Surgeons trying out a laparoscopic robot need a place from which they can steer two instruments, watch the endoscope's picture and feel how hard the instruments push. The product is a surgeon's console in prototype form: two force-reflecting hand controllers, a screen and foot pedals on a floor stand. Each handle also opens and closes its instrument's jaws.

The console stands in a dry, air-conditioned theatre, outside the sterile field, for operations of up to four hours. It carries a 23-inch 3D monitor, 560 x 333 mm and 3.7 kg, with VESA 100 holes for M4. One cable joins it to the patient side, with Ethernet, video and stop contacts. The feet need seven functions, among them cut, coagulate and stop. A 12 mm test finger must not reach the moving drive parts. Mains safety follows IEC 60601-1.

A small precision-engineering workshop builds two consoles a year. It has two fitters and no budget for moulds or dies.

| Quantity | Target or limit |
|---|---|
| Force at each handle | 25 N, sustained |
| Free movement of each hand | 200 mm across, 100 mm deep |
| Roll about the forearm | 70° each way |
| Tilt forward and back | 20° each way |
| Twist about the handle | 40° each way |
| Middle of the hands' movement | 750 to 950 mm above the floor |
| Screen centre | 1,250 to 1,550 mm above the floor |
| Floor space of the stand, without cables | 1,300 x 850 mm |
| Mass | 90 kg |
| Supply | 230 V, 1,200 W |
| Power cut or stop | no hand controller may drop |
| Cost of parts and labour | 45,000 euro |

The designer's answer:

## What the hands ask of the drives

Four hours of work means that 25 N counts against continuous ratings, not peaks. Each wrist with its handle comes to about 3 kg, an estimate, and the drives carry that too. If the force acts where the wrist's axes meet, it loads only the drives that move the hand, so I want those axes to meet in the palm.

## Options weighed

| Choice | Taken | Alternative | Why it loses |
|---|---|---|---|
| Moving the hand | Three cranks on a fixed base, six rods, one platform (a delta) | Serial arm from the same crossbar | 25 N x 0.65 m + 29 N x 0.5 m = 31 N m at the shoulder, before the weight of an elbow motor |
| Turning a crank | Servo, ball screw and levers | Planetary gear, 50:1 | 10 arcmin of play is 0.4 mm at a 145 mm crank, which the hand feels |
| | | Strain-wave gear | Six at an assumed 1,500 euro take a fifth of the cost aim |
| Tilting the handle | Double parallelogram | Hinge 85 mm above the palm | 25 N x 0.085 m = 2.1 N m, against 0.46 N m from a small belt drive |
| Shells and handles | Printed | Moulded | No budget for moulds |

## Sizing the delta

Cranks are 145 mm and rods 370 mm. The crank pivots lie at radius 104 mm, the platform's balls at 72 mm, and the cranks swing from -40 to +45°. On the axis the platform then travels from 280 to 479 mm in front of the base. Anywhere up to 100 mm off the axis, it still reaches from 306 to 421 mm: 114 mm.

## Sixty to one without gear play

A 100 W servo gives 0.32 N m. It turns an 8 x 3 mm ball screw, whose nut pulls two 41 mm levers on the crank's shaft. The ratio is about 90:1 in mid-stroke and 60.7:1 at the weakest end. There the crank gets 0.32 x 60.7 x 0.9 = 17.5 N m. I estimate the worst demand at 13.9 N m.

Two connecting rods pivot on the nut's axis, so the thrust doesn't tip the carriage on its two 8 mm guides. Past either end of the stroke the nut meets a polyurethane ring round the screw, so an overrun doesn't tip the carriage either.

This ratio makes the crank hard to push back by hand, so the controller must measure the force. Each screw's thrust passes through a strain-gauged beam of 7075. At the drive's limit of 1,360 N each web, 22 x 1.6 mm and 7 mm long, sees 680 x 3.5 / (22 x 1.6² / 6) = 253 MPa, about half the alloy's yield. That leaves out notch and fatigue: the web's roots are drawn sharp, and their radius and life under repeated load must be worked out before release.

## A wrist that turns about the palm

- **Roll:** a frameless motor drives a hollow shaft directly, with 1.25 N m against an estimated 0.66 N m from the top-heavy wrist. A 1.3 N m spring-applied brake holds it without power.
- **Tilt:** a flat motor works through a 12 to 48 tooth belt: 0.128 x 4 x 0.9 = 0.46 N m. Two 85 mm uprights and curved links turn the handle about its own centre.
- **Twist:** the handle turns freely on two bearings and is only measured.
- **Jaws:** a sprung lever turns a magnet over a Hall sensor.

## Legs set by the pedals

The three pedal groups are 274, about 420 and 268 mm wide. Side by side they need some 960 mm, so the legs stand 986 mm apart inside. Pushing both handles away with 25 N gives 50 x 0.84 = 42 N m. The column's axis stands 215 mm ahead of the rear feet and 465 mm behind the front ones. IEC 60601-1 asks that 75 kg withstand a push of a quarter of its weight at 1.5 m: 184 x 1.5 = 276 N m, against 736 x 0.215 = 158 N m with the weight over the column. The feet must stand 375 mm behind and ahead of the centre of mass, still to be worked out; with 6 x 199 / 75 = 16 mm for its shift as the wrists travel, that takes 766 mm, and the floor space allows 680 + 114 = 794 mm.

The column is an aluminium profile; the same section in steel would weigh 2.9 times as much. Two 45 mm stock rails, clamped to it, carry both controllers. Slanted holes in the monitor's bracket lean the screen 5°.

## Materials and making

| Pieces | Material | Process and what it asks |
|---|---|---|
| Beam, legs | S235 | Laser-cut, bent, welded; one 3 mm sheet for the skins |
| Column, rails | 6063-T6 | Sawn from profile; only the column is then drilled and tapped |
| Wings, clamps, sensing platform | 6061-T6 | Laser-cut plate; fits reamed or bored afterwards |
| Cranks | 7075-T6 | Laser-cut; hub and dowel hole reamed together |
| Levers, connecting rods, load beams | 7075-T6 | Milled; related holes made in one set-up |
| Tilt shafts, crank shafts, handle spindle | 303 stainless | Turned; not magnetic beside the encoder magnets |
| Roll shaft | 7075-T6 | Turned, then key seat milled |
| Covers, drums, wrist shells, handles | PETG | Filament printed; each has a flat face or rim for the bed |
| Pedal plates | Acetal | Laser-cut, countersunk below |

Servos, screws, bearings, ball joints, motors, brakes, pedals and supplies are bought.

## Power, stops and cables

Six servos at 5.5 A and two wrists at 3.1 A draw 39 A at 24 V. With 2.6 A of logic and a 35 W monitor, that is about 1,150 W from the mains at an assumed 90 % efficiency. The motor supply gives 42 A.

Logic has its own supply, so the sensors stay alive after a stop. The stop pedal, a button on the rear panel, the patient side and a watchdog lie in series in a two-channel safety relay. It opens the motors' contactor and stays open until someone presses reset. Mains terminals lie under hoods, and earth leads run to the panel, shelf, column, base and rear wings.

One 10 mm cable feeds each wrist. It is clipped to the rear wing and gripped by a gland on the platform; its cores then swing in an arc slot as the wrist rolls. Rubber buffers stop the roll at 85°, before the leads are strained.

## Assembly and service

1. Weld and coat the base, then fit the column.
2. Build each delta on its front wing, then add guards, rear wing, servos and cover.
3. Build the wrists on the bench and join them by the rods.
4. Fit the shelf and electronics to the column, clamp the crossbar to it, then add screen and pedals.

A servo comes off after its two screws and one coupling screw, reached through a window in the guard. With the wrist and drum off, three screws free the roll housing from the bonded stator, so the brake and bearings can be changed.

## Check against the brief

| Target | Verdict |
|---|---|
| 25 N sustained | Met by calculation for a force through the handle's centre: 17.5 against 13.9 N m at the weakest end; the demand is to be tested |
| 200 x 100 mm movement | Met: 114 mm deep at 200 mm across |
| Roll, tilt, twist | Met: 80°, 25° and 45° each way |
| Hands' height | Met: 840 mm |
| Screen centre | Met: 1,391 mm |
| Floor space | Met as drawn: 1,146 x 736 mm; the pedals' junction box behind the stand brings the depth to 843 mm. With the feet moved, the stand alone is at least 736 + 766 - 680 = 822 mm deep; to be checked with the box against 850 mm |
| Mass | Met by estimate: 66 kg at the outset, about 75 kg summed over the pieces; to be weighed |
| 230 V, 1,200 W | About 1,150 W for continuous running by calculation, if the supplies reach the assumed 90 %, to be measured; missed for moments when all drives peak together, at (85 + 2.6) A x 24 V / 0.9 + 35 W = 2,371 W; the controller must hold all drives together to about 41 A (1,198 W), set from the measured efficiency, which softens simultaneous peaks |
| No drop without power | Missed for tilt, which has no brake and settles on a rubber sleeve; cranks and roll have brakes, still to be tested. The tilt's drive shaft has no free end, so the tilt motor needs a spring-applied brake, its torque and its room in the wrist to be worked out |
| 12 mm finger | To be tested with a probe |
| Monitor | Met: VESA 100, M4 |
| Patient-side cable | Met: one hybrid socket |
| Seven foot functions | Met: seven pedals |
| IEC 60601-1 | To be tested for mains safety; missed for tipping |
| Cost | Not costed; parts and hours must be priced against the 45,000 euro before release; catalogue servos and screws, stock profiles and the absence of moulds serve it |

These weak spots remain:

- The tilt belt pulls 51 N at peak against about 54 N allowed, too thin a margin on an approximate rating. It stays open until the belt's maker confirms the figure for five teeth in mesh; failing that, the motor's peak current must come down.
- Only the ball joints have boots; other bearings have shields at most, which I accept in a dry theatre.

I don't accept that the surgeon's only stop is a pedal; there is no stop button within reach of the hands. One like the panel's must go there, in series with it.

None of the five changes that I ask for is in the model that follows yet; all of them hold up its release.

design.py (build123d, millimetres) builds the pieces and their assembly, and ends with product, the parts list, where each made piece names the folder of its shop programs. Its other words: bodies: what moves as one, the first standing still; joins: how the copies of a body hold; joints: a tree, each at 0 in the pose drawn; stops: copies that meet at the end of a range; loops: pins that close a linkage; couples: gears, screws, belts and cables; springs: their two ends; cables: drawn only; order: each copy with the way it comes from, and how far; show: about six seconds of the product at work; yearly: how many are made in a year; spec: the ratings, loads, sizes and flows of such a product; drives: what moves each axis; tools: tool points with their payload. Part 1 of 4:

FILE: design.py
"""Surgeon's console of a laparoscopic robot: two delta hand controllers with motorised wrists, a monitor and pedals on a floor stand."""

from functools import cache
from math import acos, atan2, cos, degrees, hypot, pi, radians, sin, sqrt, tan

from build123d import *


PITCH = {2: 0.4, 2.5: 0.45, 3: 0.5, 4: 0.7, 5: 0.8, 6: 1, 8: 1.25}
CLEAR = {2: 2.4, 2.5: 2.9, 3: 3.4, 4: 4.5, 5: 5.5, 6: 6.6, 8: 9}
LEAD_IN = 0.3
GROMMETS = (9, 14, 20)  # holes for cables
GLAND_SIZES = {12: (15, 16.8, 22, 5), 16: (19, 21.2, 25, 7), 20: (24, 26, 28, 10)}  # by thread: flats, cap, height and the cable it grips
BEARING_PRESS, PIN_PRESS = 0.01, 0.02
PINCH = 0.1  # bearing rings stand this far out of their seat, so that the cap clamps them
PLATE = 8
SHEET = 3

# ---- Stand: x to the right, y away from the surgeon from the column's face, z up
LEG_X, LEG_W, LEG_FLOOR = 533, 80, 9
LEG_LINE = [(-463, LEG_FLOOR), (-463, 40), (0, 85), (120, 85), (273, 42), (273, LEG_FLOOR)]
FOOT_Y, FOOT_PLATE = (-435, 245), 40
BEAM_L, BEAM_TOP, BEAM_BOTTOM = 2 * LEG_X - LEG_W, 70, 22
BEAM_LINE = [(-40, BEAM_BOTTOM), (-40, 54), (-24, BEAM_TOP), (94, BEAM_TOP), (110, 54), (110, BEAM_BOTTOM)]
COLUMN_W, COLUMN_D, COLUMN_WALL = 150, 60, 2.5
COLUMN_TOP = 1830
COLUMN_BOLTS = [(x, y) for x in (-42, 42) for y in (9, 51)]
SHELF_BOLT_Z, MONITOR_BOLT_Z, SPARE_BOLT_Z = (385, 478), (1350, 1430), (1190, 1598)
MONITOR_W, MONITOR_H, MONITOR_BACK, MONITOR_LEAN = 560, 333, 42, 5
MONITOR_AT, BEZEL, CAMERA_X = (0, -98, 1391), 20, 38
VESA = [(x, z) for x in (-50, 50) for z in (-50, 50)]  # VESA 100, M4
MONITOR_BRACKET_LINE = [(-78, 150), (-78, MONITOR_BACK), (78, MONITOR_BACK), (78, 150)]
SHELF_W, SHELF_Z, SHELF_T = 460, 487, 2
SHELF_LINE = [(110, SHELF_Z + 16), (110, SHELF_Z), (340, SHELF_Z), (340, SHELF_Z + 16)]
SHELF_SCREWS = [(x, y) for y in (135, 290) for x in (-98, 98)]
SHELF_TIES = {"left": (-222, 165), "right": (222, 128)}  # the cable bundles hang from these holes
BRACKET_T = 4
BRACKET_LINE = [(110, SHELF_Z), (COLUMN_W / 2, SHELF_Z), (COLUMN_W / 2, 370)]
PANEL_X, PANEL_Y, PANEL_TOP = (-205, 190), 260, 750
PANEL_LINE = [(310, SHELF_Z + SHELF_T), (PANEL_Y, SHELF_Z + SHELF_T), (PANEL_Y, PANEL_TOP), (320, PANEL_TOP)]
STOP_AT, RESET_AT, LINK_SOCKET_AT, PANEL_HOLE, PANEL_GROMMET = (50, 295), (120, 295), (-105, 295), 22.4, (-77, PANEL_Y, 575)
PANEL_EARTH, SHELF_EARTH = (172, PANEL_Y, 560), (180, 190, SHELF_Z + SHELF_T)
COLUMN_EARTH, BEAM_EARTH, WING_EARTH = (42, COLUMN_D, 560), (40, 82, BEAM_TOP), (150, 898)
GLANDS, GLAND_D, GLAND_PITCH = [(134, 150), (134, 195)], 16, 1.5  # under the mains inlet, for its cord and the monitor's
# Units on the panel: width, height, depth, then the centre (x, z) of each
UNITS = {
    "Power supply": (92, 104, 145, [(-135, 612)]),
    "Contactor": (80, 56, 105, [(-130, 525)]),
    "Safety relay": (46, 72, 120, [(146, 700)]),
    "Logic supply": (24, 56, 135, [(124, 633)]),
    "Logic protector": (36, 56, 110, [(160, 632)]),
    "Mains inlet": (36, 100, 140, [(134, 550)]),
    "Servo drive": (24, 130, 100, [(x, 670) for x in range(-50, 91, 28)]),
    "Controller": (160, 90, 110, [(15, 545)]),
    "Fuse block": (92, 50, 60, [(-135, 705)]),
    "Brake chopper": (20, 100, 100, [(-76, 670)]),
}

# ---- Pedals: each group is laid out about its own centre
PEDAL_W, PEDAL_L, PEDAL_H, PEDAL_HINGE, PEDAL_SWING, PEDAL_SCREWS = 68, 98, 24, 38, 6, (-25, 25)
PEDAL_PLATE_T = 6
LIGHT_PLATE_AT, LIGHT_PLATE_TURN, LIGHT_PLATE_R, LIGHT_PLATE_D, LIGHT_PLATE_ARC, LIGHT_PEDAL_ARC = (3, -250), 6, 1650, 166, 7, 5.3
DARK_PLATE_AT, DARK_PLATE_TURN, DARK_PLATE, DARK_PEDALS = (344, -236), -3, (268, 140), [(-80, 4), (84, 4)]
GUARD_AT, GUARD_W, GUARD_D, GUARD_H, GUARD_ROD, GUARD_ROD_D = (-352, -250), 274, 210, 108, (-60, 98), 10
GUARD_LINE = [(-GUARD_W / 2, GUARD_H), (-GUARD_W / 2, 0), (GUARD_W / 2, 0), (GUARD_W / 2, GUARD_H)]
TWIN_W, TWIN_PEDAL_X, TWIN_HINGE, TWIN_SCREWS = 200, 58, (8, 42), [(x, y) for x in (-78, 78) for y in (-85, 70)]
JUNCTION_AT, COIL_AT, COIL_R = (-75, 335), (87, 1230), 70

# ---- Crossbar
RAIL, RAIL_L, RAIL_SLOT, RAIL_LIP, RAIL_Z = 45, 410, 10, 6, (861, 936)
WING_Y, WING_SCREW_X = -109, (93, 134, 175)
CLAMP_W, CLAMP_Z, CLAMP_BOLTS = (228, 196), (772, 950), [(x, z) for x in (-85, 85) for z in (787, 910)]
CLAMP_T = 12
CLAMP_SPACER = -WING_Y - 2 * PLATE - RAIL - CLAMP_T
NUT_STRIP = (104, 15, 6)

# ---- Delta base: x across a chain, y radial, z toward the surgeon from the front wing's face
DELTA_X, DELTA_Z, CHAINS = 309, 840, (0, 120, 240)
WING_R, WING_END, WING_BOTTOM, POST_R = 121, 72, -6, 114
COVER_FLATS, COVER_CORNER, COVER_DEPTH, COVER_WALL = (216, 206), 22, 146, 3
COVER_NOTCHES = [(-38, 32, 48), (-5.5, 5.5, 55)]  # from, to and depth: close round the cheeks with their encoder, and a slot for the crank
PIVOT_R, PIVOT_Z, CRANK_L, CRANK_RANGE, CRANK_BEND = 104, 32, 145, (-40, 45), (55, 9)
CHEEK_X, CHEEK_T, CHEEK_R, CHEEK_SCREW = 20, 10, 15, 9
BLOCK_W, BLOCK_D, BLOCK_SEAT, BLOCK_SCREW = 30, 20, 6, 5
ROD_L, ROD_D, ROD_X, SOCKET_D, SOCKET_L = 370, 10, 35, 16, 21
# The rods lean 35.7 degrees at most in work, 38 where a buffer is touched, and 41.2 with the buffer squeezed to half
BALL_D, BALL_NECK, BALL_SWING = 12, 5, 42
LEVER_L, LEVER_LEAD, LEVER_X, LEVER_HUB_R, LEVER_PIN = 41, 5, (12, 18), 9.5, 13.5  # a lever on each side of the screw
CONROD_L, CONROD_T, CONROD_PLAY = 37, 6, 0.25
SCREW_R, SCREW_LEAD, NUT_D, NUT_SCREWS = 76, 3, 20, [(x, y) for x in (-13, 13) for y in (-7.5, 7.5)]
GUIDES, GUIDE_L = [(-14, 46), (14, 46)], 116
COVER_SCREWS, COVER_SLOT = [(-14, 61), (14, 61)], (-20, 16, 5)
CARRIAGE_T, CARRIAGE_PIN_Z, NUT_SEAT = 24, 11.5, 19
# Past each end of the crank's range the carriage trips a switch after 0.5, from 6 away, and the drive brakes it within 0.7 more.
# After 1.5 the nut itself meets a buffer that lies round the screw, so that an overrun puts nothing on carriage or guides
SWITCH_R, SWITCH_PITCH, SWITCH_TIPS, SWITCH_L = 46, 0.5, (24.5, 117), (38, 12)
BUFFER_BORE, BUFFER_D, BUFFER_T, STOP_H = 10, 18, 4, 21.5  # 7.7 MPa and about 1 of squeeze at the drive's limit of 1360 N
STOP_BASE, STOP_SCREWS, FINGER_WALL = (22, 4), [(-5.5, 95), (5.5, 95)], (105, 108, 17)  # the wall's radii and height
BEAM_Z, BEAM_H, BEAM_FOOT, BEAM_CAP, BEAM_WEB, WEB_ROOTS = GUIDE_L + PLATE, 14, 27, 12.5, (5, 6.6), (16, 23)
# Each web bends in an S. The four gauges of a bridge lie at the four roots, two stretched and two squeezed, by 1.6 microstrain a newton
GAUGE, GAUGE_X = (2.2, 4, 0.3), (WEB_ROOTS[0] + 1.25, WEB_ROOTS[1] - 1)
BEAM_DOWELS, THRUST_PAIR, THRUST_BORE = [(-BEAM_FOOT, -7), (BEAM_FOOT, 7)], 12, 14.5
# The first dowel places the beam by a reamed hole; the second only clocks it, in a slot that points at the first
BEAM_SLOT_W, BEAM_SLOT_RUN, BEAM_SLOT_TURN = 3.04, 0.5, degrees(atan2(BEAM_DOWELS[1][1], BEAM_FOOT))
SERVO, SERVO_L, SERVO_PILOT, SERVO_PCD = 40, 112, 30, 46
AMPLIFIER_D, AMPLIFIER_FEET = 72, [(0, 29)]
BUS_WINDOW, BUS_SOCKET = (-9, -12), (4.5, -12)  # the sensor cable comes up through the amplifier board to a latching socket on its top
FEED_D, FEED_CLIP_AT, FEED_CLIP_REACH, FEED_CLIP_T = 10, (28, -78), 13, 1.6  # the wrist's cable and its clip on the rear wing
LEAD_HOLE_R, COUPLING_Z, COUPLING_SCREWS, COUPLING_CLAMP = 60, -47, (4, 22), (6.5, 2.5)
GUARD_WINDOW = (PLATE + RAIL + COUPLING_Z + COUPLING_SCREWS[1], 8, 9.5)  # place, width and depth

# ---- Boards
BOARD_T, MAGNET_POCKET = 1.6, 6.1
ENCODER, ENCODER_HOLES, ENCODER_SEAT = (16, -15, 11), [(-4.5, -12), (4.5, -12)], 2  # width, from, to about the chip
CONTROL_BOARD, POWER_BOARD, BOARD_GAPS = (34, -32, 70), (34, -32, 38), (5, 12)
STACK_HOLES, UPPER_HOLES = [(x, y) for x in (-12.5, 12.5) for y in (-27, 33)], [(-12, 65), (12, 65)]
# A stacking connector joins the two; every other socket faces the surgeon, with nothing in front of it
STACKER_AT, CABLE_HOLE = (-11.5, 11.5), 16
CONTROL_SOCKETS = {"tilt": [(5.2, 58.5), (-5.2, 58.5)], "twist": (13, 46), "grip": (-13, 46)}
POWER_SOCKETS = {"supply": (0, 30), "roll": (0, 19), "tilt": (0, -26)}
ENCODER_SOCKET = (4.4, 4.2)  # side entry, its mouth toward +x
RIM_SOCKET_R, RIM_SOCKETS = 32, {"rear limit": 41, "gauge": 66, "front limit": 114, "encoder": 139}  # of one chain on the amplifier board

# ---- Roll unit: z toward the surgeon from the plane of the six balls
PLATFORM_R, PLATFORM_Z, PLATFORM_LUG, PLATFORM_FLOOR = 72, (-12, 6), 102, -8
LUG_RELIEF = (78, -2)  # from this radius on the lugs are cut back to this depth, for the rods at their full lean
DRUM_R, DRUM_Z, DRUM_WALL, DRUM_MOUTH, LEAD_R, DRUM_SCREW_R = (90, 86), (-16, 80), 1.6, 40, 46, 82
DRUM_SLOT_R, DRUM_SLOT_W, DRUM_SLOT_ARC = 52, 13, 188  # the leads swing in this slot as the wrist rolls
HOUSING_SPIGOT, HOUSING_SCREW_R, HOUSING_END, STATOR_SEAT, STATOR_D, STATOR_L = 74, 43, 70, 27, 69, 30
SLEEVE_D, SLEEVE_FLANGE, HOUSING_FLANGE, HOUSING_FLANGE_D = 73, PLATFORM_Z[1] + 3, PLATFORM_Z[1] + 7, 95
ROLL_BEARING_Z, ROLL_SPACER, ROTOR_Z, ROTOR_L = (45, 63), 11, 2, 20
BRAKE_D, BRAKE_Z, BRAKE_HUB_L, BRAKE_LEAD_Z, BRAKE_SLOT = 64, (28, 42), 12, 35, 6
ROLL_SHAFT_D, KEY, KEY_Z, KEY_SEAT = 30, 3, (4.5, 32.5), 1.8  # DIN 6885 A 3 x 3 x 28
MOTOR_LEAD_AT, INLET_AT = (0, -25), (0, -64)
ROLL_BOLT_R, ROLL_CAP_ANGLES, ROLL_STOP_ANGLES, ROLL_RANGE = 25, (30, 150, 270), (-9, 189), 80  # the buffers are met at 85 degrees
FLANGE_Z, FLANGE_SPIGOT, FLANGE_SCREW_R, END_SCREW_R, SPINDLE_END = 86, 22, 16, 11, 93.3

# ---- Wrist and grip: x toward the surgeon, y up, z to the left
WRIST_PLATE, WRIST_PLATE_T = (52, -88, 76), 5
WRIST_CHEEK_Z, WRIST_CHEEK_T, WRIST_CHEEK_SCREWS = 18, 6, (-80, -28, 66)
TILT_AXES, UPRIGHT_L, UPRIGHT_W, TILT_RANGE = [(142, 100), (177, 100)], 85, 16, 25
TILT_STOP = ((TILT_AXES[0][0] + TILT_AXES[1][0]) / 2, TILT_AXES[0][1] + 6)  # a cross pin in a rubber sleeve, which the uprights meet at 28 degrees
GRIP_X, STEER, LINK_T, LINK_Z, STEER_T = 233, (14, 22), 5, 8.5, 6
LINK_REACH = (GRIP_X - TILT_AXES[0][0], -TILT_AXES[0][1])
LINK_EYES = [(0, 0), (TILT_AXES[1][0] - TILT_AXES[0][0], 0), LINK_REACH]
TILT_MOTOR, TILT_MOTOR_PCD, TEETH, BELT_PITCH, BELT_Z = (114, -61.7), 22, (12, 48), 3, (26.5, 32.5)  # HTD 3M belt, 420 long
FLAT_W, BELT_GUARD_T = 6, 1
SHELL_WALL, SHELL_WINDOW, SHELL_BOSSES, SHELL_OUTLET, BEND_RELIEF_L = 1.6, (118, 48, 49), [(34, 53), (26, 44)], 122, 62
SHELL_SCREWS, SHELL_POSTS = [(100, -94), (103, 55)], (45, 37.3)
# Sections of the wrist shell: height, rear, front, half width
SHELL_ROWS = [(-106, 87, 136, 43), (-86, 84, 144, 47), (-66, 84, 146, 47), (-46, 85, 146, 44), (-26, 85, 146, 40), (-6, 86, 146, 37),
              (14, 86, 148, 37), (34, 86, 153, 37), (54, 86, 162, 38), (74, 88, 182, 39), (94, 102, 196, 40), (112, 112, 195, 40), (126, 122, 180, 38)]
SHELL_CREST = [(128, 125), (130, 140, 5), (154, 140, 6), (162, 125)]
HEAD_BASE, HEAD_PIN, TWIST_STOP_R, TWIST_RANGE = 62, 69, 14, 45
GRIP_R, GRIP_FOOT_R, GRIP_COLLAR_R, GRIP_Z = 21, 33, 27, (-72, 58)
CORE_Z, CORE_FLANGE, CORE_SCREW_R, GRIP_BEARING_Z, COLLAR_L = (6, 55), 52, 21, (10, 48), 9
TRIGGER_AT, TRIGGER_W, TRIGGER_L, TRIGGER_RANGE, SPRING_X, SPRING_Z = (-15, -22), 12, 42, 40, 12, (-52, -19)
# A ring magnet, magnetised across, turns with the lever over a Hall sensor: the field runs from -32 to +32 mT as the jaw shuts
JAW_MAGNET, HALL_AT = (3.5, 7, 4), (-13.7, -4, -29)
PRESENCE_Z, GRIP_LEAD, RIBBON_X, RIBBON_SLOT = -45, (0, 11.5), 20.2, (10.6, 4.8)

HANDS = {"left": (-DELTA_X, (-349, -435, 835), 10, 2), "right": (DELTA_X, (410, -418, 844), -3, -9)}


# ======================================================================== Modelling aids

BASE = (Align.CENTER, Align.CENTER, Align.MIN)
TOP = (Align.CENTER, Align.CENTER, Align.MAX)
X, Y, Z = Vector(1, 0, 0), Vector(0, 1, 0), Vector(0, 0, 1)


def tight(d):
    """The reamed hole that an m6 pin is pressed into."""
    return round(d - PIN_PRESS, 2)


def polar(r, angle):
    return r * cos(radians(angle)), r * sin(radians(angle))


def ring_of(r, angles=(90, 210, 330)):
    return [polar(r, a) for a in angles]


def thrice(spots):
    """The spots of one chain, repeated for all three."""
    return [polar(hypot(x, y), degrees(atan2(y, x)) + a) for a in CHAINS for x, y in spots]


def level(z, spots=((0, 0),)):
    return [(x, y, z) for x, y in spots]


def mouths(points, out):
    return Locations(*[Plane(p, z_dir=out).location for p in points])


def drill(points, out, d, depth):
    """Holes that open toward out at the points."""
    with mouths(points, out):
        Cylinder(d / 2, depth, align=TOP, mode=Mode.SUBTRACT)


def seat(points, out, d, depth):
    """Reamed or bored holes, with a lead-in."""
    drill(points, out, d, depth)
    with mouths(points, out):
        Cone(d / 2, d / 2 + LEAD_IN, LEAD_IN, align=TOP, mode=Mode.SUBTRACT)


def tap(points, out, m, depth):
    """Blind threads, drilled three pitches deeper."""
    drill(points, out, m, depth)
    drill(points, out, round(m - PITCH[m], 1), depth + 3 * PITCH[m])


def countersink(points, out, m, depth):
    """Clearance holes for ISO 10642 heads."""
    drill(points, out, CLEAR[m], depth)
    with mouths(points, out):
        Cone(m / 2, 1.14 * m, 0.64 * m, align=TOP, mode=Mode.SUBTRACT)


def outline(corners, plane=Plane.XY):
    """A sketch through (x, y) or (x, y, corner radius)."""
    with BuildSketch(plane) as sketch:
        Polygon(*[c[:2] for c in corners], align=None)
        for x, y, r in (c for c in corners if len(c) == 3):
            fillet(sketch.vertices().sort_by_distance((x, y, 0))[0], r)
    return sketch.sketch


def both_sides(half):
    """An outline that is symmetric about the y axis, from its right half."""
    return [*half, *[(-c[0], *c[1:]) for c in reversed(half)]]


def tangents(a, ra, b, rb):
    """The four points where a taut band leaves two circles."""
    heading, lean = degrees(atan2(b[1] - a[1], b[0] - a[0])), degrees(acos((ra - rb) / hypot(b[0] - a[0], b[1] - a[1])))
    return [Vector(c) + Vector(polar(r, heading + way * lean)) for c, r, way in ((a, ra, -1), (b, rb, -1), (b, rb, 1), (a, ra, 1))]


def taper(a, ra, b, rb):
    """Adds two circles and the web between them to the open sketch."""
    Polygon(*tangents(a, ra, b, rb), align=None)
    for centre, r in ((a, ra), (b, rb)):
        with Locations(centre):
            Circle(r)


def bent(line, t, plane, radius=None):
    """The section of a bent sheet whose outside follows the line."""
    points = [Vector(p) for p in line]
    ways = [(b - a).normalized() for a, b in zip(points, points[1:])]
    normals = [Z.cross(w) * (1 if ways[0].cross(ways[1]).Z > 0 else -1) for w in ways]
    pairs = zip([normals[0], *normals], [*normals, normals[-1]])
    inner = [p + (a + b) * (t / (1 + a.dot(b))) for p, (a, b) in zip(points, pairs)]
    side = lambda run, r: [(p.X, p.Y, r) if 0 < k < len(run) - 1 else (p.X, p.Y) for k, p in enumerate(run)]
    return outline(side(points, (radius or t) + t) + side(inner, radius or t)[::-1], plane)


def turned(steps, bores=(), lead_in=LEAD_IN):
    """The half section of a turned piece from (diameter, from, to) outside and inside, with its outer corners chamfered."""
    z0, z1 = steps[0][1], steps[-1][2]
    with BuildSketch(Plane.XZ) as sketch:
        for sizes, mode in ((steps, Mode.ADD), (bores, Mode.SUBTRACT)):
            for d, a, b in sizes:
                with Locations((0, a)):
                    Rectangle(d / 2, b - a, align=Align.MIN, mode=mode)
        ends = [v for v in sketch.vertices() if v.X > 0 and min(abs(v.Y - z0), abs(v.Y - z1)) < 1e-6]
        if lead_in:
            chamfer(ends, lead_in)
    return sketch.sketch


def make_turned(steps, bores=(), lead_in=LEAD_IN):
    with BuildPart() as part:
        revolve(turned(steps, bores, lead_in), Axis.Z)
    return part.part


def make_ring(bore, outside, length, lead_in=0):
    return make_turned([(outside, 0, length)], [(bore, 0, length)], lead_in)


# ======================================================================== Stand

def make_beam():
    with BuildPart() as part:
        extrude(bent(BEAM_LINE, SHEET, Plane.YZ), BEAM_L / 2, both=True)
        drill(level(BEAM_TOP, COLUMN_BOLTS), Z, CLEAR[8], SHEET)
        drill([BEAM_EARTH], Z, 4, SHEET)
    return part.part


def make_beam_floor():
    """Closes the beam into a box; the middle holes pass the column's bolts, the others lighten it"""
    with BuildPart() as part:
        with BuildSketch():
            with Locations((0, (BEAM_LINE[0][0] + BEAM_LINE[-1][0]) / 2)):
                Rectangle(BEAM_L, BEAM_LINE[-1][0] - BEAM_LINE[0][0])
            with Locations(*COLUMN_BOLTS):
                Circle(11, mode=Mode.SUBTRACT)
            with Locations(*[(s * x, COLUMN_D / 2) for s in (-1, 1) for x in range(180, 421, 120)]):
                Circle(35, mode=Mode.SUBTRACT)
        extrude(amount=SHEET)
    return part.part


def make_beam_doubler():
    """Spreads the column's moment under the beam's top"""
    with BuildPart() as part:
        with BuildSketch():
            with Locations((0, COLUMN_D / 2)):
                RectangleRounded(COLUMN_W + 30, COLUMN_D + 24, 6)
        extrude(amount=PLATE)
        drill(level(PLATE, COLUMN_BOLTS), Z, CLEAR[8], PLATE)
    return part.part


def make_leg_top():
    with BuildPart() as part:
        extrude(bent(LEG_LINE, SHEET, Plane.YZ), LEG_W / 2, both=True)
    return part.part


def make_leg_side():
    with BuildPart() as part:
        with BuildSketch() as sketch:
            add(outline([LEG_LINE[0], *[(*p, 2 * SHEET) for p in LEG_LINE[1:-1]], LEG_LINE[-1]]))
            add(bent(LEG_LINE, SHEET, Plane.XY), mode=Mode.SUBTRACT)
        extrude(sketch.sketch, SHEET, dir=Z)
    return part.part


def make_foot_plate():
    """Takes a levelling foot"""
    with BuildPart() as part:
        Box(LEG_W - 2 * SHEET, FOOT_PLATE, PLATE, align=BASE)
        drill(level(PLATE), Z, 8, PLATE)
    return part.part


def column_section():
    """Outline and hollow of the column's profile, which has two grooves in each wide face and ribs for its threads."""
    w, d, t, rib = COLUMN_W / 2, COLUMN_D / 2, COLUMN_WALL, COLUMN_BOLTS[-1][0]
    outer = [(w, d - 4), (w - 1, d - 1), (w - 4, d), (57, d), (56, d - 1), (54, d - 1), (53, d)]
    inner = [(w - 13, 8), (w - t, 8), (w - t, d - 5), (w - 5, d - t), (rib + 7, d - t), (rib + 7, d - 16), (rib - 7, d - 16), (rib - 7, d - t)]
    return [both_sides([(x, -y) for x, y in reversed(quarter)] + quarter) for quarter in (outer, inner)]


def make_column():
    outer, inner = column_section()
    with BuildPart() as part:
        with BuildSketch():
            Polygon(*outer, align=None)
            Polygon(*inner, align=None, mode=Mode.SUBTRACT)
        extrude(amount=COLUMN_TOP - BEAM_TOP)
        tap(level(0, [(x, y - COLUMN_D / 2) for x, y in COLUMN_BOLTS]), -Z, 8, 22)
        for side in (-1, 1):
            drill([(side * COLUMN_W / 2, 0, z - BEAM_TOP) for z in SHELF_BOLT_Z + MONITOR_BOLT_Z + SPARE_BOLT_Z], X * side, 8, 13)
        tap([Vector(COLUMN_EARTH) - Vector(0, COLUMN_D / 2, BEAM_TOP)], Y, 4, 10)
    return part.part


def make_column_cap():
    """Plug for the column's top"""
    with BuildPart() as part:
        with BuildSketch():
            RectangleRounded(COLUMN_W, COLUMN_D, 5)
        extrude(amount=3)
        with BuildSketch():
            RectangleRounded(60, COLUMN_D - 2 * COLUMN_WALL - 0.4, 3)
            RectangleRounded(54, COLUMN_D - 2 * COLUMN_WALL - 6.4, 1, mode=Mode.SUBTRACT)
        extrude(amount=-12)
    return part.part


MONITOR = Pos(MONITOR_AT) * Rot(MONITOR_LEAN, 0, 0)


def make_monitor_bracket():
    """A channel astride the column; its slanted holes give the monitor its lean"""
    with BuildPart() as part:
        extrude(bent(MONITOR_BRACKET_LINE, SHEET, Plane.XY), 65, both=True)
        drill([(x, MONITOR_BACK, z) for x, z in VESA], -Y, CLEAR[4], SHEET)
        drill([(MONITOR.inverse() * Pos(COLUMN_W, COLUMN_D / 2, z)).position for z in MONITOR_BOLT_Z], X, CLEAR[8], 2 * COLUMN_W)
    return part.part


def make_shelf():
    with BuildPart() as part:
        extrude(bent(SHELF_LINE, SHELF_T, Plane.YZ), SHELF_W / 2, both=True)
        drill(level(SHELF_Z, [*SHELF_SCREWS, *SHELF_TIES.values()]), -Z, CLEAR[4], SHELF_T)
        drill([SHELF_EARTH], Z, 4, SHELF_T)
        drill(level(SHELF_Z, GLANDS), -Z, GLAND_D + 0.4, SHELF_T)
    return part.part


def make_shelf_bracket_right():
    (tip, top), (x, _), (_, low) = BRACKET_LINE
    with BuildPart() as part:
        extrude(bent(BRACKET_LINE, BRACKET_T, Plane.XZ), 320, dir=Y)
        extrude(outline([(110, low), (320, low), (320, top - 26), (110, top - 36, 20)], Plane.YZ), tip, dir=X, mode=Mode.SUBTRACT)
        extrude(outline([(0, top - 12), (112, top - 12), (112, top), (0, top)], Plane.YZ), tip, dir=X, mode=Mode.SUBTRACT)
        extrude(outline([(0, top - 12), (104, top - 12), (104, top + 15, 4), (0, top + 15, 4)], Plane.YZ.offset(x)), BRACKET_T, dir=X)
        drill([(x, COLUMN_D / 2, z) for z in SHELF_BOLT_Z], -X, CLEAR[8], BRACKET_T)
        drill(level(top, [s for s in SHELF_SCREWS if s[0] > 0]), Z, 4, BRACKET_T)
    return part.part


def make_shelf_bracket_left():
    with BuildPart() as part:
        add(mirror(make_shelf_bracket_right(), Plane.YZ, mode=Mode.PRIVATE))
    return part.part


def unit_screws(name):
    """The two tapped holes in the back of a unit on the panel, (x, z) about its centre."""
    return [(0, way * (UNITS[name][1] / 2 - 10)) for way in (-1, 1)]


def make_panel():
    """Carries the supplies, the drives, the stop and reset buttons and the socket for the patient side"""
    with BuildPart() as part:
        extrude(bent(PANEL_LINE, SHEET, Plane.YZ.offset(PANEL_X[0])), PANEL_X[1] - PANEL_X[0], dir=X)
        drill(level(SHELF_Z + SHELF_T, SHELF_SCREWS[2:]), -Z, CLEAR[4], SHEET)
        drill([(x, PANEL_Y, z + dz) for name, (*_, spots) in UNITS.items() for x, z in spots for _, dz in unit_screws(name)], -Y, CLEAR[4], SHEET)
        drill(level(PANEL_TOP, [STOP_AT, RESET_AT, LINK_SOCKET_AT]), Z, PANEL_HOLE, SHEET)
        drill([PANEL_GROMMET], -Y, GROMMETS[1], SHEET)
        drill([PANEL_EARTH], -Y, 4, SHEET)
    return part.part


# ======================================================================== Pedal plates

LIGHT_PEDALS = [Pos(0, -LIGHT_PLATE_R) * Rot(0, 0, a) * Pos(0, LIGHT_PLATE_R - 6) for a in (LIGHT_PEDAL_ARC, 0, -LIGHT_PEDAL_ARC)]


def pedal_screws(places):
    return [(p * Pos(0, y)).position for p in places for y in PEDAL_SCREWS]


def make_light_plate():
    corner = lambda r, a: Vector(polar(LIGHT_PLATE_R + r * LIGHT_PLATE_D / 2, 90 + a * LIGHT_PLATE_ARC)) - Y * LIGHT_PLATE_R
    with BuildPart() as part:
        with BuildSketch() as sketch:
            with BuildLine():
                for r in (-1, 1):
                    ThreePointArc(corner(r, -1), corner(r, 0), corner(r, 1))
                    Line(corner(-1, r), corner(1, r))
            make_face()
            fillet(sketch.vertices(), 12)
        extrude(amount=PEDAL_PLATE_T, dir=Z)
        countersink(pedal_screws(LIGHT_PEDALS), -Z, 3, PEDAL_PLATE_T)
    return part.part


def make_dark_plate():
    with BuildPart() as part:
        with BuildSketch():
            RectangleRounded(*DARK_PLATE, 14)
        extrude(amount=PEDAL_PLATE_T)
        countersink(pedal_screws([Pos(p) for p in DARK_PEDALS]), -Z, 3, PEDAL_PLATE_T)
    return part.part


def make_pedal_guard():
    d = GUARD_D / 2
    with BuildPart() as part:
        extrude(bent(GUARD_LINE, SHEET, Plane.XZ), d, both=True)
        side = outline([(-d, -1), (d, -1), (d, 40), (65, GUARD_H, 12), (-75, GUARD_H, 12), (-d, 50)], Plane.YZ)
        extrude(side, GUARD_W, both=True, mode=Mode.INTERSECT)
        drill([(GUARD_W / 2, *GUARD_ROD)], X, CLEAR[4], GUARD_W)
        countersink(level(0, TWIN_SCREWS), -Z, 3, SHEET)
    return part.part


def make_tapped_bar(d, length, m, depth):
    with BuildPart() as part:
        revolve(turned([(d, 0, length)]), Axis.Z)
        tap(level(0), -Z, m, depth)
        tap(level(length), Z, m, depth)
    return part.part


def make_guard_rod():
    with BuildPart() as part:
        Cylinder(GUARD_ROD_D / 2, GUARD_W - 2 * SHEET, align=BASE)
        tap(level(0), -Z, 4, 9)
        tap(level(GUARD_W - 2 * SHEET), Z, 4, 9)
    return part.part


# ======================================================================== Crossbar

def rail_section():
    """Outline and core hole of the 45 x 45 profile with four 10 mm slots."""
    h, s, lip = RAIL / 2, RAIL_SLOT / 2, RAIL / 2 - RAIL_LIP
    half = [(5, 8), (9, lip - 5.2), (9, lip), (s, lip), (s, h), (h - 1.5, h)]
    face = half[::-1] + [(-x, y) for x, y in half]
    return [polar(hypot(x, y), degrees(atan2(y, x)) + a) for a in (0, 90, 180, 270) for x, y in face], ring_of(5, range(0, 360, 30))


def make_rail():
    outer, core = rail_section()
    with BuildPart() as part:
        with BuildSketch():
            Polygon(*outer, align=None)
            Polygon(*core, align=None, mode=Mode.SUBTRACT)
        extrude(amount=RAIL_L / 2, both=True)
    return part.part


def make_nut_strip():
    """Lies in a rail's slot behind three screws"""
    with BuildPart() as part:
        Box(*NUT_STRIP, align=BASE)
        drill(level(0, [(x - WING_SCREW_X[1], 0) for x in WING_SCREW_X]), -Z, 6, NUT_STRIP[2])
    return part.part


def clamp_outline(width, window_w, window_z):
    with BuildSketch() as sketch:
        with Locations((0, sum(CLAMP_Z) / 2)):
            RectangleRounded(width, CLAMP_Z[1] - CLAMP_Z[0], 2)
        with Locations((0, sum(window_z) / 2)):
            RectangleRounded(window_w, window_z[1] - window_z[0], 6, mode=Mode.SUBTRACT)
    return sketch.sketch


def make_front_clamp():
    with BuildPart() as part:
        extrude(clamp_outline(CLAMP_W[0], 148, (850, 915)), CLAMP_T)
        drill(level(CLAMP_T, CLAMP_BOLTS), Z, 8, CLAMP_T)
        drill(level(CLAMP_T, [(s * WING_SCREW_X[0], z) for s in (-1, 1) for z in RAIL_Z]), Z, CLEAR[6], CLAMP_T)
    return part.part


def make_rear_clamp():
    """Draws the front clamp onto the column; 6 N m on each bolt holds 6 kN by friction"""
    with BuildPart() as part:
        extrude(clamp_outline(CLAMP_W[1], 130, (812, 886)), PLATE)
        drill(level(PLATE, CLAMP_BOLTS), Z, CLEAR[8], PLATE)
    return part.part


def make_clamp_spacer():
    return make_ring(CLEAR[6], 24, CLAMP_SPACER, LEAD_IN)


# ======================================================================== Delta base

WING_SCREWS = [(x - DELTA_X, z - DELTA_Z) for x in WING_SCREW_X for z in RAIL_Z]
CHEEK_SCREWS = [(s * (CHEEK_X + CHEEK_T / 2), PIVOT_R + k * CHEEK_SCREW) for s in (-1, 1) for k in (-1, 1)]
CHEEK_DOWELS = [(s * (CHEEK_X + CHEEK_T / 2), PIVOT_R) for s in (-1, 1)]
SERVO_SCREWS = ring_of(SERVO_PCD / 2, (45, 135, 225, 315))
LEAD_HOLES = ring_of(LEAD_HOLE_R, (30, 150, 270))
LEVER_EYE, LEVER_DOWEL = (polar(r, 180 - LEVER_LEAD) for r in (LEVER_L, LEVER_PIN))


def wing_blank():
    """The plate that both wings share, with its screw holes; it is turned over for the left hand."""
    end = WING_END - DELTA_X
    with BuildSketch() as sketch:
        Polygon((0, WING_R), (end + 7, WING_R), (end, WING_R - 7), (end, WING_BOTTOM + 7), (end + 7, WING_BOTTOM), (0, WING_BOTTOM), align=None)
        Circle(WING_R)
        fillet(sketch.vertices().sort_by_distance((-WING_R, WING_BOTTOM, 0))[0], 12)
    extrude(sketch.sketch, PLATE / 2, both=True)
    drill(level(PLATE / 2, WING_SCREWS), Z, CLEAR[6], PLATE)
    drill(level(PLATE / 2, thrice([(0, -POST_R)])), Z, CLEAR[4], PLATE)


def make_front_wing():
    top = PLATE / 2
    with BuildPart() as part:
        wing_blank()
        with BuildSketch():
            with PolarLocations(SCREW_R, 3, 90), Locations((0, -19.5), (0, 19.5)):
                RectangleRounded(18, 17.5, 3)  # lets the levers run on until the buffer is squeezed to half
            with Locations(*LEAD_HOLES):
                Circle(GROMMETS[0] / 2)
            Circle(GROMMETS[1] / 2)
        extrude(amount=top, both=True, mode=Mode.SUBTRACT)
        seat(level(top, thrice([(0, SCREW_R)])), Z, 15 - BEARING_PRESS, PLATE)  # 696 bearing
        seat(level(top, thrice(GUIDES)), Z, 5, PLATE)
        seat(level(top, thrice(CHEEK_DOWELS)), Z, tight(3), PLATE)
        drill(level(top, thrice(CHEEK_SCREWS)), Z, CLEAR[4], PLATE)
        drill(level(top, thrice([(0, SWITCH_R)])), Z, 5, PLATE)
        drill(level(top, thrice(STOP_SCREWS)), Z, 3, PLATE)
    return part.part


def make_rear_wing():
    top = PLATE / 2
    with BuildPart() as part:
        wing_blank()
        seat(level(top, thrice([(0, SCREW_R)])), Z, SERVO_PILOT + 0.04, PLATE)  # 40 mm servo flange
        drill(level(top, thrice([(x, y + SCREW_R) for x, y in SERVO_SCREWS])), Z, 4, PLATE)
        drill(level(top, [(WING_EARTH[0] - DELTA_X, WING_EARTH[1] - DELTA_Z), FEED_CLIP_AT]), Z, 4, PLATE)
        drill(level(top), Z, 12, PLATE)  # M12 x 1.5 for the sensor cable's gland
    return part.part


def make_coupling_guard():
    """Stands clamped between the wings, with one spigot in the screw's bearing seat and one in the servo's pilot hole, and so
    lines the two up. The window is for the coupling's key; z = 0 is the rear wing's inner face"""
    outside, (z, width, depth) = 33, GUARD_WINDOW
    with BuildPart() as part:
        revolve(turned([(SERVO_PILOT, -5, 0), (outside, 0, RAIL), (14.96, RAIL, RAIL + 2.5)], [(26, -5, RAIL - 3), (12, RAIL - 3, RAIL + 2.5)]), Axis.Z)
        with Locations((0, outside / 2, z)):
            Box(outside, 2 * depth, width, mode=Mode.SUBTRACT)
    return part.part


def make_wing_post():
    return make_tapped_bar(10, RAIL, 4, 10)


def make_delta_cover():
    def hexagon(flats, corner, z):
        return outline([(*p, corner) for p in ring_of(flats / sqrt(3), range(0, 360, 60))], Plane.XY.offset(z))

    def shape(wall):
        with BuildPart() as solid:
            loft([hexagon(flats - 2 * wall, COVER_CORNER - wall, z) for flats, z in zip(COVER_FLATS, (0.5, COVER_DEPTH - wall))], ruled=True)
            fillet(solid.edges().group_by(Axis.Z)[-1], 6 - wall)
        return solid.part

    with BuildPart() as part:
        add(shape(0))
        add(shape(COVER_WALL), mode=Mode.SUBTRACT)
        for x0, x1, depth in COVER_NOTCHES:
            with PolarLocations(0, 3), Locations(((x0 + x1) / 2, PIVOT_R)):
                Box(x1 - x0, 30, depth, align=BASE, mode=Mode.SUBTRACT)
        drill(level(COVER_DEPTH, thrice(COVER_SCREWS)), Z, CLEAR[3], COVER_WALL)
        with Locations((COVER_SLOT[0], -COVER_FLATS[1] / 2, COVER_DEPTH)):
            Box(COVER_SLOT[1], 2 * COVER_SLOT[2], 16, mode=Mode.SUBTRACT)
    return part.part


def make_bearing_cheek():
    with BuildPart() as part:
        with BuildSketch():
            Rectangle(2 * CHEEK_R, PIVOT_Z, align=(Align.CENTER, Align.MAX))
            Circle(CHEEK_R)
        extrude(amount=CHEEK_T)
        drill(level(0), -Z, 17, CHEEK_T)
        seat(level(0), -Z, 22 - BEARING_PRESS, 7)  # 608 bearing
        tap(level(CHEEK_T, ENCODER_HOLES), Z, 2, 5.5)
        tap([(s * CHEEK_SCREW, -PIVOT_Z, CHEEK_T / 2) for s in (-1, 1)], -Y, 4, 9.5)
        seat([(0, -PIVOT_Z, CHEEK_T / 2)], -Y, 3, 6)
    return part.part


def make_crank():
    """The bowed arm and, inside the cover, a short tail for the dowel of its two levers."""
    tip, (bx, by), w = CRANK_L - BLOCK_SEAT, CRANK_BEND, 8
    with BuildPart() as part:
        with BuildSketch() as sketch:
            add(outline([(0, -w), (bx, by - w, 60), (tip - 20, -w, 60), (tip, -w), (tip, w), (tip - 20, w, 60), (bx, by + w, 76), (0, w)]))
            taper((0, 0), LEVER_HUB_R, LEVER_DOWEL, 5.5)
            Circle(12)
            fillet([v for v in sketch.vertices() if abs(hypot(v.X, v.Y) - 12) < 1e-4 and abs(v.X) < 11.5], 5)
        extrude(amount=PLATE / 2, both=True)
        seat(level(PLATE / 2), Z, 12, PLATE)
        seat(level(PLATE / 2, [LEVER_DOWEL]), Z, tight(5), PLATE)
        tap([(tip, s * BLOCK_SCREW, 0) for s in (-1, 1)], X, 3, 8)
    return part.part


def make_lever():
    """One of the pair that straddles the ball screw; its boss lies against the crank, at z = 0"""
    boss, top = (x - PLATE / 2 for x in LEVER_X)
    with BuildPart() as part:
        with BuildSketch(Plane.XY.offset(boss)):
            taper((0, 0), LEVER_HUB_R, (LEVER_L, 0), 6.5)
        extrude(amount=top - boss, dir=Z)
        with BuildSketch():
            taper((0, 0), LEVER_HUB_R, (LEVER_PIN, 0), 5.5)
        extrude(amount=boss, dir=Z)
        seat(level(0), -Z, 12, top)
        seat([(LEVER_PIN, 0, 0)], -Z, tight(5), top)
        drill([(LEVER_L, 0, boss)], -Z, 6, top - boss)
    return part.part


def make_crank_shaft():
    """Pressed through the crank and both levers up to its collar; the encoder's magnet lies in its end"""
    x, hub, end = CHEEK_X, LEVER_X[1], CHEEK_X + CHEEK_T - 0.5
    with BuildPart() as part:
        revolve(turned([(8, -x - 7, -x), (11, -x, 0.5 - x), (15, 0.5 - x, -hub), (12.04, -hub, hub), (11, hub, x), (8, x, end)], [(MAGNET_POCKET, end - 2.5, end)], 0.25), Axis.Z)
        chamfer(part.edges().filter_by_position(Axis.Z, hub - 0.01, hub + 0.01).sort_by(SortBy.LENGTH)[-1], LEAD_IN)
    return part.part


def make_cross_piece():
    """Straddles the crank's tip and takes two ball studs; z runs out along the crank."""
    top, w = 7, BLOCK_W / 2
    with BuildPart() as part:
        with BuildSketch(Plane.XY.offset(top)) as sketch:
            Rectangle(BLOCK_W, BLOCK_D)
            chamfer(sketch.vertices(), 3)
        extrude(amount=-top - BLOCK_SEAT - 8)
        with Locations((0, 0, -BLOCK_SEAT)):
            Box(PLATE + 0.1, BLOCK_D, 8, align=TOP, mode=Mode.SUBTRACT)
        screws = level(top, [(0, -BLOCK_SCREW), (0, BLOCK_SCREW)])
        drill(screws, Z, CLEAR[3], top + BLOCK_SEAT)
        drill(screws, Z, 6.5, 3.5)
        for s in (-1, 1):
            tap([(s * w, 0, 0)], X * s, 6, 8.5)
    return part.part


ROD_TUBE = ROD_L - 2 * (SOCKET_L + 3)


def make_rod():
    with BuildPart() as part:
        add(make_ring(5, ROD_D, ROD_TUBE))
        drill(level(0), -Z, 6, 14)
        drill(level(ROD_TUBE), Z, 6, 14)
    return part.part


def make_guide():
    """Ground shaft with a spigot and an M4 stud at each end"""
    spigot, stud = PLATE - 1.5, PLATE + 6
    return make_turned([(4, -stud, -spigot), (5.02, -spigot, 0), (8, 0, GUIDE_L), (4.96, GUIDE_L, GUIDE_L + spigot), (4, GUIDE_L + spigot, GUIDE_L + stud)], lead_in=0.5)


def make_stop_block():
    """Its tower stands round the ball screw and backs the rear buffer. Its wall shuts the cover's notch under the crank's hub,
    between the cheeks, and keeps fingers from the levers"""
    (width, t), (inner, outer, height), half = STOP_BASE, FINGER_WALL, CHEEK_X - 0.5
    with BuildPart() as part:
        extrude(outline(both_sides([(width / 2, SCREW_R - width / 2, 8), (width / 2, inner, 4.5), (half, inner), (half, outer)])), t, dir=Z)
        with Locations((0, (inner + outer) / 2)):
            Box(2 * half, outer - inner, height, align=BASE)
        with Locations((0, SCREW_R)):
            Cylinder(BUFFER_D / 2, STOP_H, align=BASE)
        seat([(0, SCREW_R, STOP_H)], Z, BUFFER_BORE, STOP_H)
        drill(level(t, STOP_SCREWS), Z, CLEAR[3], t)
    return part.part


def make_carriage():
    """Both connecting rods pivot on the nut's axis and level with the middle of the bushings, so the thrust puts no moment on them.
    Each face has a magnet for a limit switch"""
    w, (_, y) = LEVER_X[1], GUIDES[0]
    with BuildPart() as part:
        extrude(outline(both_sides([(24.5, y - 10.5, 8), (24.5, y + 9, 6), (w, y + 15.5, 5), (w, SCREW_R + 11.5, 2), (11, SCREW_R + 11.5, 5), (5, SCREW_R + 13.5, 8)])), CARRIAGE_T, dir=Z)
        with Locations((0, SCREW_R - 16, NUT_SEAT)):
            Box(50, 32, CARRIAGE_T, align=(Align.CENTER, Align.MIN, Align.MIN), mode=Mode.SUBTRACT)
        seat(level(NUT_SEAT, [(0, SCREW_R)]), Z, NUT_D + 0.04, NUT_SEAT)
        seat(level(CARRIAGE_T, GUIDES), Z, 15.04, CARRIAGE_T)  # LM8UU, set with retaining compound
        tap(level(NUT_SEAT, [(x, y + SCREW_R) for x, y in NUT_SCREWS]), Z, 3, 8)
        drill([(w, SCREW_R, CARRIAGE_PIN_Z)], X, 6, 2 * w)
        for z, out in ((0, -Z), (CARRIAGE_T, Z)):
            drill([(0, SWITCH_R, z)], out, 3.1, 2)
    return part.part


def make_connecting_rod():
    """A flat link from a lever to the side of the carriage"""
    with BuildPart() as part:
        with BuildSketch():
            with Locations((CONROD_L / 2, 0)):
                SlotCenterToCenter(CONROD_L, 14)
        extrude(amount=CONROD_T / 2, both=True)
        seat(level(CONROD_T / 2, [(0, 0), (CONROD_L, 0)]), Z, 10, CONROD_T)
    return part.part

def make_sensing_platform():
    """Stands on the six guides and takes the thrust of the screws through the load beams; leads pass between its arms"""
    half, reach = BEAM_FOOT + 7, SCREW_R + 14
    corners = thrice([(half, reach), (-half, reach), polar(half / sin(radians(60)), 150)])
    with BuildPart() as part:
        with BuildSketch():
            add(outline([(*p, r) for p, r in zip(corners, (6, 6, 20) * 3)]))
            with Locations(*thrice([(0, SCREW_R)])):
                Circle(BUFFER_BORE / 2, mode=Mode.SUBTRACT)
            with Locations(BUS_WINDOW):
                Circle(GROMMETS[0] / 2, mode=Mode.SUBTRACT)
        extrude(amount=PLATE, dir=Z)
        seat(level(PLATE, thrice(GUIDES)), Z, 5, PLATE)
        seat(level(PLATE, thrice([(x, y + SCREW_R) for x, y in BEAM_DOWELS])), Z, tight(3), PLATE)
        drill(level(PLATE, thrice([(-BEAM_FOOT, SCREW_R), (BEAM_FOOT, SCREW_R)])), Z, 4, PLATE)
        drill(level(PLATE, thrice([(0, SWITCH_R)])), Z, 5, PLATE)
        drill(level(PLATE, thrice(AMPLIFIER_FEET + COVER_SCREWS)), Z, 3, PLATE)
    return part.part


def make_load_beam():
    """A bearing block between two thin webs, which carry the gauge bridge; two dowels set it on the screw's line"""
    (block, foot), end = WEB_ROOTS, BEAM_FOOT + 4
    half = [(block, 0.5), (block, BEAM_WEB[0]), (foot, BEAM_WEB[0]), (foot, 0), (end, 0), (end, BEAM_WEB[1]), (block, BEAM_WEB[1]), (block, BEAM_H)]
    with BuildPart() as part:
        extrude(outline(both_sides(half), Plane.XZ), 11, both=True)
        drill(level(BEAM_H), Z, THRUST_BORE, BEAM_H)
        seat(level(BEAM_H), Z, 17, THRUST_PAIR - PINCH)  # two 706 bearings, 6 x 17 x 6, back to back
        tap(level(BEAM_H, [(-BEAM_CAP, 0), (BEAM_CAP, 0)]), Z, 3, 7)
        drill(level(BEAM_WEB[1], [(-BEAM_FOOT, 0), (BEAM_FOOT, 0)]), Z, CLEAR[4], BEAM_WEB[1])
        drill(level(BEAM_WEB[1], BEAM_DOWELS[:1]), Z, 3.02, BEAM_WEB[1])
        with BuildSketch():
            with Locations(BEAM_DOWELS[1]):
                SlotCenterToCenter(BEAM_SLOT_RUN, BEAM_SLOT_W, rotation=BEAM_SLOT_TURN)
        extrude(amount=BEAM_WEB[1], mode=Mode.SUBTRACT)
    return part.part


def make_thrust_cap():
    """Clamps the outer rings of the screw's bearing pair"""
    with BuildPart() as part:
        with BuildSketch():
            RectangleRounded(33, 22, 4)
        extrude(amount=2)
        drill(level(2), Z, THRUST_BORE, 2)
        drill(level(2, [(-BEAM_CAP, 0), (BEAM_CAP, 0)]), Z, CLEAR[3], 2)
    return part.part


# ======================================================================== Boards

def make_board(size, spots, d):
    w, y0, y1 = size
    with BuildPart() as part:
        with BuildSketch():
            with Locations((0, (y0 + y1) / 2)):
                RectangleRounded(w, y1 - y0, 3)
        extrude(amount=BOARD_T)
        drill(level(BOARD_T, spots), Z, d, BOARD_T)
    return part.part


def make_encoder_board():
    return make_board(ENCODER, ENCODER_HOLES, 2.2)


def make_control_board():
    with BuildPart() as part:
        add(make_board(CONTROL_BOARD, STACK_HOLES + UPPER_HOLES, 3.2))
        drill(level(BOARD_T, [(0, LEAD_R)]), Z, CABLE_HOLE, BOARD_T)
    return part.part


def make_power_board():
    return make_board(POWER_BOARD, STACK_HOLES, 3.2)


def make_amplifier_board():
    with BuildPart() as part:
        Cylinder(AMPLIFIER_D / 2, BOARD_T, align=BASE)
        drill(level(BOARD_T, thrice(AMPLIFIER_FEET)), Z, 3.2, BOARD_T)
        drill(level(BOARD_T, [BUS_WINDOW]), Z, GROMMETS[0], BOARD_T)
    return part.part


def make_encoder_seat():
    """Insulates an encoder board and sets its gap"""
    with BuildPart() as part:
        with BuildSketch():
            with Locations((0, ENCODER_HOLES[0][1])):
                SlotCenterToCenter(2 * ENCODER_HOLES[1][0], 6)
        extrude(amount=ENCODER_SEAT)
        drill(level(ENCODER_SEAT, ENCODER_HOLES), Z, CLEAR[2], ENCODER_SEAT)
    return part.part


# ======================================================================== Moving platform and roll unit

def make_platform():
    rear, front = PLATFORM_Z
    w = BLOCK_W / 2
    with BuildPart() as part:
        with BuildSketch(Plane.XY.offset(rear)) as sketch:
            Circle(HOUSING_SPIGOT / 2 + 4)
            with PolarLocations(0, 3):
                add(outline(both_sides([(w, 0), (w, PLATFORM_LUG - 4), (w - 4, PLATFORM_LUG)])))
            SlotCenterPoint((0, INLET_AT[1] / 2), INLET_AT, 30)  # tab for the cable's gland
            fillet([v for v in sketch.vertices() if hypot(v.X, v.Y) < HOUSING_SCREW_R], 7)
            with PolarLocations(57, 3, 90):
                RectangleRounded(16, 22, 4.5, mode=Mode.SUBTRACT)
        extrude(amount=front - rear, dir=Z)
        with BuildSketch(Plane.XY.offset(PLATFORM_FLOOR)):
            Polygon((0, 0), polar(100, 240), polar(100, 300), align=None)
            Circle(HOUSING_SPIGOT / 2 + 4, mode=Mode.SUBTRACT)
        extrude(amount=front - PLATFORM_FLOOR, dir=Z, mode=Mode.SUBTRACT)
        with PolarLocations(0, 3), Locations((0, *LUG_RELIEF)):
            Box(2 * BLOCK_W, PLATFORM_LUG, front - rear, align=(Align.CENTER, Align.MIN, Align.MAX), mode=Mode.SUBTRACT)
        seat(level(front), Z, HOUSING_SPIGOT, front - PLATFORM_FLOOR)
        drill(level(PLATFORM_FLOOR, thrice([MOTOR_LEAD_AT])), Z, GROMMETS[1], 5)
        drill(level(PLATFORM_FLOOR, [INLET_AT]), Z, 20.4, 5)  # M20 gland
        drill(level(PLATFORM_FLOOR), Z, CLEAR[4], 5)
        drill(level(front, ring_of(HOUSING_SCREW_R)), Z, 4, front - rear)
        drill(level(front, ring_of(DRUM_SCREW_R)), Z, CLEAR[3], front - rear)
        for a in CHAINS:
            across, radial = X.rotate(Axis.Z, a), Y.rotate(Axis.Z, a)
            drill([radial * (PLATFORM_LUG - 9) + across * w + Z * (front + LUG_RELIEF[1]) / 2], across, CLEAR[4], BLOCK_W)  # for a cable tie
            for s in (-1, 1):
                tap([radial * PLATFORM_R + across * (s * w)], across * s, 6, 8.5)
    return part.part


def make_drum():
    (r0, r1), (rear, front), t = DRUM_R, DRUM_Z, DRUM_WALL
    with BuildPart() as part:
        section = [(r0, rear), (r1, front, 9), (DRUM_MOUTH, front), (DRUM_MOUTH, front - t), (r1 - t, front - t, 9 - t), (r0 - t, rear)]
        revolve(outline(section, Plane.XZ), Axis.Z)
        with BuildSketch(Plane.XY.offset(front)):
            SlotArc(CenterArc((0, 0), DRUM_SLOT_R, 90 - DRUM_SLOT_ARC / 2, DRUM_SLOT_ARC, mode=Mode.PRIVATE), DRUM_SLOT_W)
        extrude(amount=t, dir=-Z, mode=Mode.SUBTRACT)
        with Locations(*level(PLATFORM_Z[1], ring_of(DRUM_SCREW_R))):
            Cylinder(5.2, 30, align=BASE)
        with Locations((0, 0, PLATFORM_Z[1])):
            with PolarLocations(DRUM_SCREW_R, 3, 90):
                Box(5.6, 10.4, 30, align=(Align.MIN, Align.CENTER, Align.MIN))
        drill(level(PLATFORM_Z[1], ring_of(DRUM_SCREW_R)), -Z, 4, 8)
        for a in CHAINS:
            with Locations(Rot(0, 0, a) * Pos(0, PLATFORM_R + 5, rear)):
                Box(2 * ROD_X, 50, PLATFORM_Z[1] - rear, align=BASE, mode=Mode.SUBTRACT)
                with Locations((-ROD_X - 3, 0), (ROD_X + 3, 0)):
                    Box(32, 50, 14 - rear, align=BASE, mode=Mode.SUBTRACT)
    return part.part


def make_stator_sleeve():
    """The stator is bonded into it, against the lip. The housing's three screws clamp its flange; with them out it draws off,
    and leaves rotor, brake and bearings free to be changed"""
    z, lip = PLATFORM_Z[1], STATOR_SEAT - STATOR_L
    with BuildPart() as part:
        revolve(turned([(HOUSING_SPIGOT - 0.04, lip - 2, z), (HOUSING_FLANGE_D, z, SLEEVE_FLANGE), (SLEEVE_D - 0.04, SLEEVE_FLANGE, STATOR_SEAT)],
                       [(STATOR_D - 4, lip - 2, lip), (STATOR_D + 0.05, lip, STATOR_SEAT)]), Axis.Z)
        drill(level(SLEEVE_FLANGE, ring_of(HOUSING_SCREW_R)), Z, CLEAR[4], SLEEVE_FLANGE - z)
    return part.part


def make_roll_housing():
    """Slips over the stator's sleeve, and holds the brake and, in one bore, both bearings. The brake's lead slides in along a slot
    that is open at the rear; two dowels in the front face carry the roll buffers"""
    rear, floor, step, end = SLEEVE_FLANGE, STATOR_SEAT + 0.5, ROLL_BEARING_Z[0], HOUSING_END - PINCH
    with BuildPart() as part:
        revolve(turned([(HOUSING_FLANGE_D, rear, HOUSING_FLANGE), (SLEEVE_D + 5, HOUSING_FLANGE, floor + 3), (BRAKE_D + 6, floor + 3, step), (60, step, end)],
                       [(SLEEVE_D, rear, floor), (BRAKE_D + 0.1, floor, BRAKE_Z[1]), (38, BRAKE_Z[1], step), (42, step, end)]), Axis.Z)
        drill(level(HOUSING_FLANGE, ring_of(HOUSING_SCREW_R)), Z, CLEAR[4], HOUSING_FLANGE - rear)
        tap(level(end, ring_of(ROLL_BOLT_R, ROLL_CAP_ANGLES)), Z, 3, 10)
        seat(level(end, ring_of(ROLL_BOLT_R, ROLL_STOP_ANGLES)), Z, tight(4), 11)
        tap(level(BRAKE_Z[1], ring_of(ROLL_BOLT_R)), -Z, 3, 7)
        with BuildSketch(Plane.XZ):
            SlotCenterPoint((0, rear), (0, BRAKE_LEAD_Z), BRAKE_SLOT)
        extrude(amount=HOUSING_FLANGE_D, dir=-Y, mode=Mode.SUBTRACT)
    return part.part


def key_outline():
    """The roll shaft's key, on the floor of its seat."""
    with BuildSketch(Plane.XZ.offset(ROLL_SHAFT_D / 2 - KEY_SEAT)) as sketch:
        with Locations((0, sum(KEY_Z) / 2)):
            SlotOverall(KEY_Z[1] - KEY_Z[0], KEY, rotation=90)
    return sketch.sketch


def make_roll_shaft():
    """Hollow; one key drives rotor and brake hub, its flange carries the stop pin, and its spigot centres the wrist plate"""
    end, z = ROTOR_Z + 0.3, HOUSING_END
    with BuildPart() as part:
        revolve(turned([(ROLL_SHAFT_D, end, z), (33, z, z + 3.5), (40, z + 3.5, z + 7), (60, z + 7, z + 12), (42, z + 12, FLANGE_Z), (FLANGE_SPIGOT - 0.04, FLANGE_Z, FLANGE_Z + 3)],
                       [(15, end, FLANGE_Z + 3)]), Axis.Z)
        tap(level(FLANGE_Z, ring_of(FLANGE_SCREW_R)), Z, 4, 8)
        tap(level(end, ring_of(END_SCREW_R)), -Z, 3, 8.5)
        seat(level(z + 12, [(0, ROLL_BOLT_R)]), Z, tight(4), 5)
        extrude(key_outline(), KEY, dir=-Y, mode=Mode.SUBTRACT)
    return part.part


def make_inner_spacer():
    return make_ring(30.1, 33, ROLL_SPACER, LEAD_IN)


def make_outer_spacer():
    return make_ring(38.5, 41.9, ROLL_SPACER, LEAD_IN)


def make_roll_cap():
    """Keeps the outer rings; the stop pin sweeps over its sunk screws"""
    with BuildPart() as part:
        add(make_ring(39, 60, SHEET))
        countersink(level(SHEET, ring_of(ROLL_BOLT_R, ROLL_CAP_ANGLES)), Z, 3, SHEET)
        drill(level(SHEET, ring_of(ROLL_BOLT_R, ROLL_STOP_ANGLES)), Z, CLEAR[4], SHEET)
    return part.part


def make_rotor_plate():
    """Clamps rotor, brake hub, spacers and inner rings on the shaft"""
    with BuildPart() as part:
        add(make_ring(12, 34, SHEET))
        drill(level(SHEET, ring_of(END_SCREW_R)), Z, CLEAR[3], SHEET)
    return part.part


def make_magnet_spindle():
    """Stands still inside the roll shaft and holds the magnet before the control board"""
    with BuildPart() as part:
        revolve(turned([(10, PLATFORM_FLOOR, SPINDLE_END)], [(MAGNET_POCKET, SPINDLE_END - 2.5, SPINDLE_END)]), Axis.Z)
        tap(level(PLATFORM_FLOOR), -Z, 4, 10)
    return part.part


# ======================================================================== Wrist

CHEEK_REAR = FLANGE_Z + WRIST_PLATE_T
CONTROL_FACE, POWER_FACE = CHEEK_REAR + BOARD_GAPS[0] + BOARD_T, CHEEK_REAR + sum(BOARD_GAPS) + 2 * BOARD_T
WRIST_CHEEK_MID = WRIST_CHEEK_Z + WRIST_CHEEK_T / 2
TILT_MOTOR_SCREWS = [(TILT_MOTOR[0] + x, TILT_MOTOR[1] + y) for x, y in ring_of(TILT_MOTOR_PCD / 2, (20, 140, 260))]
PULLEY_D = [n * BELT_PITCH / pi for n in TEETH]


def make_wrist_plate():
    """The flat platform for cheeks and boards"""
    (w, y0, y1), t = WRIST_PLATE, WRIST_PLATE_T
    with BuildPart() as part:
        with BuildSketch():
            with Locations((0, (y0 + y1) / 2)):
                RectangleRounded(w, y1 - y0, 3)
            with Locations((0, -57)):
                RectangleRounded(24, 44, 6, mode=Mode.SUBTRACT)
            with Locations((0, LEAD_R)):
                Circle(GROMMETS[2] / 2, mode=Mode.SUBTRACT)
        extrude(amount=t)
        seat(level(0), -Z, FLANGE_SPIGOT, t)
        drill(level(t, ring_of(FLANGE_SCREW_R)), Z, CLEAR[4], t)
        drill(level(t, [(s * WRIST_CHEEK_MID, y) for s in (-1, 1) for y in WRIST_CHEEK_SCREWS]), Z, CLEAR[3], t)
        drill(level(t, STACK_HOLES + UPPER_HOLES), Z, 3, t)
    return part.part
